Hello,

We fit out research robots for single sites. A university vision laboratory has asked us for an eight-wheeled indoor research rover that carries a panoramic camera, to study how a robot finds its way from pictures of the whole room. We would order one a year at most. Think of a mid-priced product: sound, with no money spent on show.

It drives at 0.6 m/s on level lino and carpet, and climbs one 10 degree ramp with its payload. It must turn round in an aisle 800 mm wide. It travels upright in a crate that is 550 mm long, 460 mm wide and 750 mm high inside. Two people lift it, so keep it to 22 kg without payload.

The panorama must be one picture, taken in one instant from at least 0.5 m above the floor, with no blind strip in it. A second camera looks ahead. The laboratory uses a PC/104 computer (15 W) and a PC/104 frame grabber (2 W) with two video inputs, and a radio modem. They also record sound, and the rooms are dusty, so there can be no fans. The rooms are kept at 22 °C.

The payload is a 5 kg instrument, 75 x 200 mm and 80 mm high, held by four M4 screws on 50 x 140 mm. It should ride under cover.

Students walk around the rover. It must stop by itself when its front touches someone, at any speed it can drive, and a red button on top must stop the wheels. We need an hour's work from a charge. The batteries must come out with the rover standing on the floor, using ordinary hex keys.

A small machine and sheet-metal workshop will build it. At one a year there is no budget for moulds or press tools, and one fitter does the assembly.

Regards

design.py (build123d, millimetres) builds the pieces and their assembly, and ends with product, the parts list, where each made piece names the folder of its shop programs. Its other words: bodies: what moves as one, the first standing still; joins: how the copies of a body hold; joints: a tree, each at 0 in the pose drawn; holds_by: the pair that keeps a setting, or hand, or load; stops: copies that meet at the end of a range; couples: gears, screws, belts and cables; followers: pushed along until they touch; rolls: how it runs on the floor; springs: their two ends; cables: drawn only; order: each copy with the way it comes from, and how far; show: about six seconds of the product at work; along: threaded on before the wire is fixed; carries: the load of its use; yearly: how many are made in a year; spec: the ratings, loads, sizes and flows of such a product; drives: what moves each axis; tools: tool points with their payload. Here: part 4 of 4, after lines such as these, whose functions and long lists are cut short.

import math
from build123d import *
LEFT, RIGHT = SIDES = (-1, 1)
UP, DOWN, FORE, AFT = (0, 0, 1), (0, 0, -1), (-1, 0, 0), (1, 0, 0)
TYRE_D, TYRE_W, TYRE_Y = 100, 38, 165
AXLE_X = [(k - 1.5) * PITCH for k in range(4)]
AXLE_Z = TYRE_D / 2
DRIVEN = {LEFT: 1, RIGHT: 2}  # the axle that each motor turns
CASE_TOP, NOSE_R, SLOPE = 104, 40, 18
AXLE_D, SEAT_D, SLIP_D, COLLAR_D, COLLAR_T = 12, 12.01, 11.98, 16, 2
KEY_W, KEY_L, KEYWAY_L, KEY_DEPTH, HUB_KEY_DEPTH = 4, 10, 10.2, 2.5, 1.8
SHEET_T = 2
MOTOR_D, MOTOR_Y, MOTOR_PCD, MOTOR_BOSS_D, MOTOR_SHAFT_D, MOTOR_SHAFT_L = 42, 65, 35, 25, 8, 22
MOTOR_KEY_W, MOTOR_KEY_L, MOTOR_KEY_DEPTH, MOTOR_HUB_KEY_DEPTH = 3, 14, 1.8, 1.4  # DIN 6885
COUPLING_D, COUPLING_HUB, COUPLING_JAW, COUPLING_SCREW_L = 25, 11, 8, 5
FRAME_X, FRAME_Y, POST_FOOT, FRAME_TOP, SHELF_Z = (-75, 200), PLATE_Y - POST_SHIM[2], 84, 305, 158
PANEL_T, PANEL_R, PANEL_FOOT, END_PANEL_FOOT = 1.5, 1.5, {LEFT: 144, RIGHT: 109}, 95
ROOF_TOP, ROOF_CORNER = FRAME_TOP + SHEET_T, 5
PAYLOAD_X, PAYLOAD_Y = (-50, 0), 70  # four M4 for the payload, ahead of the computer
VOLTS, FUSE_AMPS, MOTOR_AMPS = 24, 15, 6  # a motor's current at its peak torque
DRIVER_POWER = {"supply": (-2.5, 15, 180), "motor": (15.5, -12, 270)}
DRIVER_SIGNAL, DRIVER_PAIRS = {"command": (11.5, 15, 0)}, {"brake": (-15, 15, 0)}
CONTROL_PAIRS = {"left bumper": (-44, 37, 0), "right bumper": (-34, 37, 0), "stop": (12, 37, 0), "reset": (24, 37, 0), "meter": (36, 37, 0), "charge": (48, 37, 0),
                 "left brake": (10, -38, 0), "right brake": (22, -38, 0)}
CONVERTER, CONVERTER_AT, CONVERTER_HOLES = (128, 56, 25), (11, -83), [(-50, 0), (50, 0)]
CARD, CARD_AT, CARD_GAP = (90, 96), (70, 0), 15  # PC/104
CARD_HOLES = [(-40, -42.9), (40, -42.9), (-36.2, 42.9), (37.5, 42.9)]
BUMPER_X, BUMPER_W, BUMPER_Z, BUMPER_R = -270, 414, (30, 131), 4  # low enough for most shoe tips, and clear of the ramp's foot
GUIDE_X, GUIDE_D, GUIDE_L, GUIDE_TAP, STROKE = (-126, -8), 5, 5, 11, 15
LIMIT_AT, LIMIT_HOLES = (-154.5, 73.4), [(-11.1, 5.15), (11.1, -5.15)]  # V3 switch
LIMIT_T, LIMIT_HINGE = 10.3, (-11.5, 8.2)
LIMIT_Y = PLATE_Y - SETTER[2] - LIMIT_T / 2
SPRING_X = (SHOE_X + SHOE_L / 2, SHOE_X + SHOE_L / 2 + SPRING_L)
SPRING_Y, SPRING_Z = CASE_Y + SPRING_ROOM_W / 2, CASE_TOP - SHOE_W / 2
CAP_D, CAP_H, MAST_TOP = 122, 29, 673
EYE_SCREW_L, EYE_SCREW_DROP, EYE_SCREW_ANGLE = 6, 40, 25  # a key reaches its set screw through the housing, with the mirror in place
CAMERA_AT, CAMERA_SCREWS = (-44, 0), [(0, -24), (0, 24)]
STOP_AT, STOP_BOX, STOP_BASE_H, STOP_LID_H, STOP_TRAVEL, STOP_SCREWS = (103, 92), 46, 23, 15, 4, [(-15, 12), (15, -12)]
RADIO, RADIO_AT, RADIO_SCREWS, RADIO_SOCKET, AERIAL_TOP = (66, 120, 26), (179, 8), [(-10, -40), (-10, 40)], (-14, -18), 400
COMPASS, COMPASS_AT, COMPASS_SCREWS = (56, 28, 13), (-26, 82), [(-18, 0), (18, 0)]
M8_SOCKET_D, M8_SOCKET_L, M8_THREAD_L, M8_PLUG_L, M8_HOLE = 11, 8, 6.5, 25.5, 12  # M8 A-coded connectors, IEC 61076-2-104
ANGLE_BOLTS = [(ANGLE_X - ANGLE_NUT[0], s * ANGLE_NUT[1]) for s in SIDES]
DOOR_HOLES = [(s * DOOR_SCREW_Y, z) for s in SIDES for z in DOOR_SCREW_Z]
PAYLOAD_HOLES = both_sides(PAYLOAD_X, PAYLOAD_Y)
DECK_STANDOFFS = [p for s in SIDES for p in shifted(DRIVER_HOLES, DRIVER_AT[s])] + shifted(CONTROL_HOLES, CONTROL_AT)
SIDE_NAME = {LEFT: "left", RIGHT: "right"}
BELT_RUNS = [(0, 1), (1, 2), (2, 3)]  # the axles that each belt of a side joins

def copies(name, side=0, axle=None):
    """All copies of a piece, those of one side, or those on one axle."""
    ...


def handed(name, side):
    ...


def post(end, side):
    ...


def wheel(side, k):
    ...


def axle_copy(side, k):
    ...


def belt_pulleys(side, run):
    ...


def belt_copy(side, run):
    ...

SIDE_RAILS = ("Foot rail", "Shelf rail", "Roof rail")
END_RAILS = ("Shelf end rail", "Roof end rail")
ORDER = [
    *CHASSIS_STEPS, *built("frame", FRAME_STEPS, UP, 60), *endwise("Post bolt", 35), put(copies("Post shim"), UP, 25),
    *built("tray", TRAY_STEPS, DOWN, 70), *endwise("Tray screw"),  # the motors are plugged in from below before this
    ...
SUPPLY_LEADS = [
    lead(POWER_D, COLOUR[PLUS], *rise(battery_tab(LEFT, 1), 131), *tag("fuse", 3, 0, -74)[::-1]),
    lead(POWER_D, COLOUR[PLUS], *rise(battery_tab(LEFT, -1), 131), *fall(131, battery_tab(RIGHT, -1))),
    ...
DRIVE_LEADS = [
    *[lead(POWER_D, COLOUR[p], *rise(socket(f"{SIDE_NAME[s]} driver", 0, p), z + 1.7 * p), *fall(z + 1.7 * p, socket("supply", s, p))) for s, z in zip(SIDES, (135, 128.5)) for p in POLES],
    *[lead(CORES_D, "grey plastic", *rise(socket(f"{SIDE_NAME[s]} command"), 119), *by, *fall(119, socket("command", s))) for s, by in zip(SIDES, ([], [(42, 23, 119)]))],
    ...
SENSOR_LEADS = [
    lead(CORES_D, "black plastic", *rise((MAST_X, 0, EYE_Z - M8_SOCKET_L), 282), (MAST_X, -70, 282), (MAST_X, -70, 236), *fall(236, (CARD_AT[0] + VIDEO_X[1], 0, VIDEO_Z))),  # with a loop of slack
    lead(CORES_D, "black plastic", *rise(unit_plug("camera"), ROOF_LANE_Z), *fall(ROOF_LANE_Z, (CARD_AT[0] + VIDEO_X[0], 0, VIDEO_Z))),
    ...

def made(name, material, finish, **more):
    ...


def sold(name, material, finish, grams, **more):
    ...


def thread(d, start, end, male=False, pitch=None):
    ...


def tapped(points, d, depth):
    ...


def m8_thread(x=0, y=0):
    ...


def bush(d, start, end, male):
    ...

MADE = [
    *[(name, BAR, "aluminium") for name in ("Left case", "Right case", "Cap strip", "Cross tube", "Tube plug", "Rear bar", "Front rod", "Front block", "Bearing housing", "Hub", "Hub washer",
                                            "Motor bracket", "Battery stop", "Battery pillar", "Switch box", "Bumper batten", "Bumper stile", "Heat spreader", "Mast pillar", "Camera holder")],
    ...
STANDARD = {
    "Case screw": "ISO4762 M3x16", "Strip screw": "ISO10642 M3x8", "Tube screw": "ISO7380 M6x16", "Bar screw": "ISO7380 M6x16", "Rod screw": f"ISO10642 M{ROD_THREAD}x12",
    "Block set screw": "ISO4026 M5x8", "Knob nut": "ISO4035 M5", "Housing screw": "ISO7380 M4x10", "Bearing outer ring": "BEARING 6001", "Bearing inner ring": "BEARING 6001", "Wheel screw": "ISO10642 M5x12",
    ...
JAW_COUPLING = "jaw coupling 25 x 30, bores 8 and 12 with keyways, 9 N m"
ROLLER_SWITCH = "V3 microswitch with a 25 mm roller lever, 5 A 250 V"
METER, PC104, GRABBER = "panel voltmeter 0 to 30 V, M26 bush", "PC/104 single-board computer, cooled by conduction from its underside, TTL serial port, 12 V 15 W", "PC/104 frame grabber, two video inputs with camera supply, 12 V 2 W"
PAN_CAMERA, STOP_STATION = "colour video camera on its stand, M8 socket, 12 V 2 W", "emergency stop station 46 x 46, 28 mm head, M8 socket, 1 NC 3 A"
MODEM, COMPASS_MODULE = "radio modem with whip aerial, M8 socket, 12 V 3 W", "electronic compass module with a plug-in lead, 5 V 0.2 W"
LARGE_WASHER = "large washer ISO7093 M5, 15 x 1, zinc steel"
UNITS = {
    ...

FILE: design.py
    "Coupling axle hub": sold(JAW_COUPLING, "aluminium 6061", "aluminium", 13, threads=[thread(4, (COUPLING_D / 2, 0, -COUPLING_HUB / 2), (AXLE_D / 2 + HUB_KEY_DEPTH, 0, -COUPLING_HUB / 2))]),
    "Coupling motor hub": sold(JAW_COUPLING, "aluminium 6061", "aluminium", 15, threads=[thread(4, (COUPLING_D / 2, 0, -COUPLING_HUB / 2), (MOTOR_SHAFT_D / 2 + MOTOR_HUB_KEY_DEPTH, 0, -COUPLING_HUB / 2))]),
    "Coupling spider": sold(JAW_COUPLING, "TPU", "red plastic", 2),
    "Battery": sold("sealed lead-acid battery 12 V 5 Ah, 90 x 70 x 101", "abs", "black plastic", 1750),
    "Grommet": sold("push-in rubber grommet for a 16 mm hole, 16 x 12, 2 mm panel", "rubber", "black rubber", 1.4),
    "Deck grommet": sold("push-in rubber grommet for a 25 mm hole, 25 x 19, 2 mm panel", "rubber", "black rubber", 3),
    "Converter": sold("enclosed DC-DC converter 24 V to 12 V, 60 W", "zinc steel", "dark grey paint", 280, threads=tapped(CONVERTER_HOLES, 3, 6)),
    "Power plug": sold("XT30 board connector with its plug, 2 poles, 15 A", "pa6", "yellow plastic", 2),
    "Five-way plug": sold("JST XH board connector with its plug, 5 poles, 3 A", "pa6", "white plastic", 0.8),
    "Four-way plug": sold("JST XH board connector with its plug, 4 poles, 3 A", "pa6", "white plastic", 0.7),
    "Three-way plug": sold("JST XH board connector with its plug, 3 poles, 3 A", "pa6", "white plastic", 0.5),
    "Two-way plug": sold("JST XH board connector with its plug, 2 poles, 3 A", "pa6", "white plastic", 0.4),
    "Main switch": sold("toggle switch M12, short lever, on-off, SPST, 15 A 28 V DC", "pa6", "chrome", 24, threads=bush(12, -PANEL_T, 12 - PANEL_T, True)),
    "Meter": sold(METER, "abs", "black plastic", 18, threads=bush(26, 0, -12, True)),
    "Meter window": sold(METER, "acrylic", "dark grey plastic", 0.6),
    "Meter nut": sold("ring nut M26x1", "pa6", "black plastic", 1, threads=bush(26, 0, 4, False)),
    "Fuse holder": sold("panel fuse holder M12, 5 x 20, with a 15 A fuse", "pa6", "black plastic", 6, threads=bush(12, 0, -10, True)),
    "Panel nut": sold("thin panel nut M12x1, hexagon 14, 2.5 thick, brass", "brass", "nickel", 1.2, threads=bush(12, 0, 2.5, False)),
    "Socket nut": sold("thin panel nut M8x1, hexagon 11, 2 thick, brass", "brass", "nickel", 0.9, threads=bush(8, 0, 2, False)),
    "Reset button": sold("momentary push button M7, 1 NO, 1 A 30 V DC", "pa6", "black plastic", 3, threads=[thread(7, (0, 0, -PANEL_T), (0, 0, 4), True, 0.75)]),
    "Reset nut": sold("thin panel nut M7x0.75, hexagon 9, 2 thick, brass", "brass", "nickel", 0.5, threads=[thread(7, (0, 0, 0), (0, 0, 2), False, 0.75)]),
    "Computer": sold(PC104, "FR4", "green", 30), "Computer parts": sold(PC104, "pbt", "black plastic", 55),
    "Thermal pad": sold("soft thermal pad 40 x 40 x 1.5, 5 W/mK, self-adhesive on one side", "silicone", "grey rubber", 7),
    "Frame grabber": sold(GRABBER, "FR4", "green", 30), "Frame grabber parts": sold(GRABBER, "brass", "nickel", 30),
    "Stack spacer": sold("PC/104 stacking spacer M3 x 15, male-female, brass", "brass", "brass", 3.3,
                         threads=[thread(3, (0, 0, -0.75), (0, 0, -6), True), thread(3, (0, 0, CARD_GAP), (0, 0, CARD_GAP / 2))]),
    "Guide screw": sold("shoulder screw 5 x 5, M4, stainless", "stainless steel 303", "stainless steel", 2.9, threads=[thread(4, (0, 0, 0), (0, 0, -8), True)]),
    "Guide bush": sold("flanged plain bush 5 x 6 x 4, flange 10, plastic", "filled pa6 with solid lubricant", "dark grey plastic", 0.1),
    "Guide washer": sold("ptfe washer M5, 5.3 x 10 x 1", "PTFE", "white plastic", 0.1),
    "Slide washer": sold("ptfe washer M5, 5.3 x 15 x 0.5", "PTFE", "white plastic", 0.2),
    "Keeper washer": sold(LARGE_WASHER, "steel", "zinc steel", 1.2), "Mast washer": sold(LARGE_WASHER, "steel", "zinc steel", 1.2),
    "Bumper switch": sold(ROLLER_SWITCH, "pbt", "black plastic", 6.1), "Bumper switch lever": sold(ROLLER_SWITCH, "stainless steel 304", "stainless steel", 0.8),
    "Mast camera": sold("bullet colour video camera 22 x 80, 1/3 inch, 8 mm lens, M8 socket, 12 V 2 W", "aluminium", "black plastic", 65, threads=m8_thread()),
    "Camera set screw": sold("nylon-tipped grub screw M4 x 6", "steel, 45H", "black steel", 0.3, threads=[thread(4, (0, 0, 0), (0, 0, 1 - EYE_SCREW_L), True)]),
    "Unit plug": sold("moulded cable plug M8 A, 4 pins, straight, 30 V, 3 A", "TPU", "black plastic", 5, threads=bush(8, 0, -M8_THREAD_L, True)),
    "Camera stand": sold(PAN_CAMERA, "abs", "black plastic", 90, threads=tapped(CAMERA_SCREWS, 3, 6) + m8_thread()),
    "Camera head": sold(PAN_CAMERA, "abs", "black plastic", 85), "Camera glass": sold(PAN_CAMERA, "glass", "clear", 1.3),
    "Stop base": sold(STOP_STATION, "abs", "black plastic", 40, threads=tapped(STOP_SCREWS, 3, 6) + m8_thread()),
    "Stop lid": sold(STOP_STATION, "abs", "yellow plastic", 14), "Stop button": sold(STOP_STATION, "pa6", "red plastic", 9),
    "Radio": sold(MODEM, "abs", "black plastic", 170, threads=tapped(RADIO_SCREWS, 3, 6) + m8_thread(*RADIO_SOCKET)),
    "Radio window": sold(MODEM, "acrylic", "white plastic", 0.1), "Radio sockets": sold(MODEM, "brass", "nickel", 3), "Aerial": sold(MODEM, "TPU", "black plastic", 6),
    "Compass": sold(COMPASS_MODULE, "abs", "white plastic", 20, threads=tapped(COMPASS_SCREWS, 3, 6)), "Compass plug": sold(COMPASS_MODULE, "pa6", "white plastic", 0.3),
}
PIECES = {name: entry for row in MADE for name, entry in made(*row).items()}
PIECES |= {name: {"bought": size} for name, size in STANDARD.items()} | UNITS
for bright in ("Wheel screw", "Side screw", "Radial screw"):
    PIECES[bright]["finish"] = "zinc steel"

TURNING = ("End axle", "Middle axle", "Key", "Pulley", "Pulley spacer", "Shaft circlip", "Bearing inner ring", "Bearing spacer", "Hub", "Tyre", "Hub washer", "Wheel screw",
           "Motor shaft", "Coupling axle hub", "Coupling motor hub", "Coupling spider", "Coupling set screw")
SLIDING = ("Left arm", "Right arm", "Spring shoe", "Shoe screw", "Bumper backing", "Bumper foam", "Bumper skin", "Bumper batten", "Batten screw", "Arm screw", "Bumper stile", "Stile screw")
WHEELS = [(s, k) for s in SIDES for k in range(4)]
LEVER_SWING = 6.8

product = {
    "name": "Eight-wheeled research rover",
    "yearly": 1,
    "pieces": PIECES,
    "bodies": {
        "chassis": ["Left case-1"],
        **{wheel(s, k): [c for name in TURNING for c in copies(name, s, k)] for s, k in WHEELS},
        "bumper": [c for name in SLIDING for c in copies(name)],
        **{f"{SIDE_NAME[s]} switch lever": copies("Bumper switch lever", s) for s in SIDES},
        "stop button": ["Stop button-1"],
    },
    # The screws of wheels, housings, motors, couplings, guides and switches, and the mast's bolts, are set with thread locker, which isn't listed as a join
    "joins": [
        *[[plug_copy, "Cross tube-1", "press"] for plug_copy in copies("Tube plug")],
        *[[inner, axle_copy(s, k), "press"] for s, k in WHEELS for inner in copies("Bearing inner ring", s, k)],
        *[[pin, copies("Motor bracket", s)[0], "press"] for s in SIDES for pin in copies("Dowel", s)],
        *[[copies("Rest pin", s)[0], handed("inner plate", s), "press"] for s in SIDES],
        *[[tyre, hub, "glue"] for tyre, hub in zip(copies("Tyre"), copies("Hub"))],
        *[[nut, host, "press"] for nut, host in zip(copies("Clinch nut"), len(ANGLE_BOLTS) * ["Battery stop-1"] + len(DOOR_HOLES) * ["Tray-1"] + len(PAYLOAD_HOLES) * ["Shelf-1"])],
        *[[nut, handed("inner plate", s), "press"] for s in SIDES for nut in copies("Case nut", s) + copies("Side nut", s)],
        *[[nut, host, "press"] for name, host in (("Spreader nut", "Shelf-1"), ("Mast nut", "Roof-1")) for nut in copies(name)],
        *[[standoff, host, "press"] for standoff, host in zip(copies("Standoff"), len(DECK_STANDOFFS) * ["Deck-1"] + len(CARD_HOLES) * ["Shelf-1"])],
        *[[insert, host, "press"] for name, host in (("Flange insert", "Mast flange-1"), ("Cap insert", "Mast cap-1")) for insert in copies(name)],
        # TIG welds, made in a jig and dressed flush; the bevels that they fill are filed on the rails' ends and aren't drawn
        *[[copies(name, s)[0], post(end, s), "weld"] for name in SIDE_RAILS for s in SIDES for end in range(2)],
        *[[f"{name}-{end + 1}", post(end, s), "weld"] for name in END_RAILS for end in range(2) for s in SIDES],
        # Only the socket is soldered; the plug that is drawn in one with it pulls out
        *[[part, host, "solder"] for name, each in (("Power plug", len(DRIVER_POWER)), ("Five-way plug", len(DRIVER_SIGNAL)), ("Four-way plug", 0), ("Three-way plug", 0), ("Two-way plug", len(DRIVER_PAIRS)))
          for part, host in zip(copies(name), each * ["Driver board-1"] + each * ["Driver board-2"] + len(CONTROL_PAIRS) * ["Control board-1"])],
        *[[foam, "Battery door-1", "glue"] for foam in copies("Battery shim") + copies("Battery pad")],
        ["Bumper foam-1", "Bumper backing-1", "glue"], ["Bumper skin-1", "Bumper backing-1", "glue"], ["Thermal pad-1", "Heat spreader-1", "glue"],
        ["Clear tube-1", "Camera housing-1", "glue"], ["Mast cap-1", "Clear tube-1", "glue"], ["Camera holder-1", "Camera housing-1", "glue"], ["Meter window-1", "Meter-1", "glue"],
        ["Computer parts-1", "Computer-1", "solder"], ["Frame grabber parts-1", "Frame grabber-1", "solder"],
    ],
    "joints": [
        *[{"name": wheel(s, k), "type": "hinge", "on": "chassis", "moves": wheel(s, k), "at": [AXLE_X[k], s * TYRE_Y, AXLE_Z], "axis": [0, -1, 0]} for s, k in WHEELS],
        {"name": "bumper", "type": "slide", "on": "chassis", "moves": "bumper", "at": [GUIDE_X[0], 0, CASE_TOP], "axis": list(AFT), "range": [0, STROKE]},
        *[{"name": f"{SIDE_NAME[s]} switch lever", "type": "hinge", "on": "chassis", "moves": f"{SIDE_NAME[s]} switch lever",
           "at": [LIMIT_AT[0] + LIMIT_HINGE[0], s * LIMIT_Y, LIMIT_AT[1] + LIMIT_HINGE[1]], "axis": [0, 1, 0], "range": [0, LEVER_SWING]} for s in SIDES],
        {"name": "stop button", "type": "slide", "on": "chassis", "moves": "stop button", "at": [*STOP_AT, ROOF_TOP + STOP_BASE_H], "axis": list(DOWN), "range": [0, STOP_TRAVEL],
         "holds_by": ["Stop base-1", "Stop button-1"]},  # it latches inside the unit; the twist that frees it is left out
    ],
    "stops": [
        *[{"joint": "bumper", "at": end, "between": ["Left arm-1", stop]} for end, stop in ((0, "Guide bush-1"), (STROKE, "Guide screw-2"))],
        *[{"joint": "stop button", "at": end, "between": ["Stop button-1", "Stop base-1"]} for end in (0, STOP_TRAVEL)],
    ],
    "couples": [{"follows": wheel(s, run[far]), "drive": wheel(s, run[1 - far]), "between": [belt_pulleys(s, run)[far], belt_pulleys(s, run)[1 - far]], "belt": belt_copy(s, run)}
                for s in SIDES for run in sorted(BELT_RUNS, key=lambda run: DRIVEN[s] not in run) for far in [int(run[0] >= DRIVEN[s])]],
    "followers": [{"joint": f"{SIDE_NAME[s]} switch lever", "between": [*copies("Bumper switch lever", s), handed("arm", s)], "toward": -1} for s in SIDES],
    "springs": [{"copy": copies("Bumper spring", s)[0], "from": ["chassis", [SPRING_X[1], s * SPRING_Y, SPRING_Z]], "to": ["bumper", [SPRING_X[0], s * SPRING_Y, SPRING_Z]]} for s in SIDES],
    "drives": [{"joint": wheel(s, DRIVEN[s]), "by": [f"Gear head-{n + 1}", f"Motor shaft-{n + 1}"], "rated": 3, "peak": 6, "speed": 690, "brake": False} for n, s in enumerate(SIDES)],
    "rolls": {"along": list(FORE), "wheels": [[wheel(s, k), *copies("Tyre", s, k)] for s, k in WHEELS]},
    "tools": [{"on": "Shelf-1", "at": [sum(PAYLOAD_X) / 2, 0, SHELF_Z + SHEET_T], "payload_kg": 5}],
    "carries": [{"on": ["Shelf-1"], "newtons": 50}],
    # Rails and loads
    # 24 V, 15 A: two 12 V 5 Ah batteries in series > 15 A fuse > control board > main switch > control board; 1.5 mm2 on XT30 plugs.
    # Charging, 1 A: socket (0.5 mm2 pair) > the board's 2 A fuse > Schottky diode > batteries, ahead of the main switch. The diode keeps the socket's pin dead.
    # 24 V motors, 12 A peak: the control board's 16 A relay > each driver board > its motor; 1.5 mm2 red and black wires on XT30 plugs.
    #   Each driver is an integrated H-bridge with its own dead time, which chops its motor's current at 6 A and shorts the motor when it isn't driven.
    # Brakes, 24 V, 17 mA each (violet pairs): a 16 A change-over relay on each driver board, switched with the motor relay. Dropped, it parts its motor from the bridge and shorts it,
    #   and needs no supply for that: so after the stop button, with the main switch off and with a fuse blown. It is no holding brake: on 10 degrees the laden rover creeps at 20 mm/s.
    # Stop loop, 24 V behind a 0.5 A fuse: the reset button (blue pair) pulls in a small relay, which holds itself through the stop button (yellow cable). The loop charges
    #   the drivers' capacitors through 100 ohms, and feeds the coils of the motor relay and both brake relays, which the controller switches on when they are full.
    #   The stop button drops all four relays and, by a second path through the gates, brakes both motors; the computer stays on.
    # Bumper, 5 V behind 220 ohms (0.5 mm2 pairs): the controller reads each switch. While one is open the gates brake forward drive and leave reverse free, so the rover backs off by itself.
    #   The stroke covers the stop from 0.3 m/s; from higher speeds the foam and the steel stops take the rest.
    #   An accelerometer chip on the control board senses the slope, and down a ramp the controller keeps to 0.2 m/s.
    # 12 V, 5 A: control board's 3 A fuse > converter > computer (0.5 mm2 pairs), which feeds the frame grabber, and through their cables both cameras, the radio and the compass.
    #   Cameras, radio and stop station have M8 plugs in their floors, the compass a JST PH. No fans: the computer gives its heat to the shelf.
    # 5 V, 1 A: the control board's regulator > its controller and both encoders (grey cables). Grey cables also carry each driver's commands and the serial line to the computer.
    #   Their JST XH plugs have four poles for an encoder, five for commands and three for the serial line.
    # The voltmeter reads the switched 24 V through its own pair.
    # The insulated push-on terminals at the leads' ends, and the ties that hold the leads to the rails, aren't drawn
    "cables": SUPPLY_LEADS + DRIVE_LEADS + SENSOR_LEADS,
    "order": ORDER,
    "show": [
        {"move": {"roll": 500}, "seconds": 2}, {"move": {"bumper": STROKE}, "seconds": 0.5}, {"move": {"bumper": 0}, "seconds": 0.5},
        {"move": {"roll": 0}, "seconds": 2}, {"move": {"stop button": STOP_TRAVEL}, "seconds": 0.5}, {"move": {"stop button": 0}, "seconds": 0.5},
    ],
    "spec": {"grams": 18000, "volts": VOLTS, "size": [None, BUMPER_W, MAST_TOP]},
}
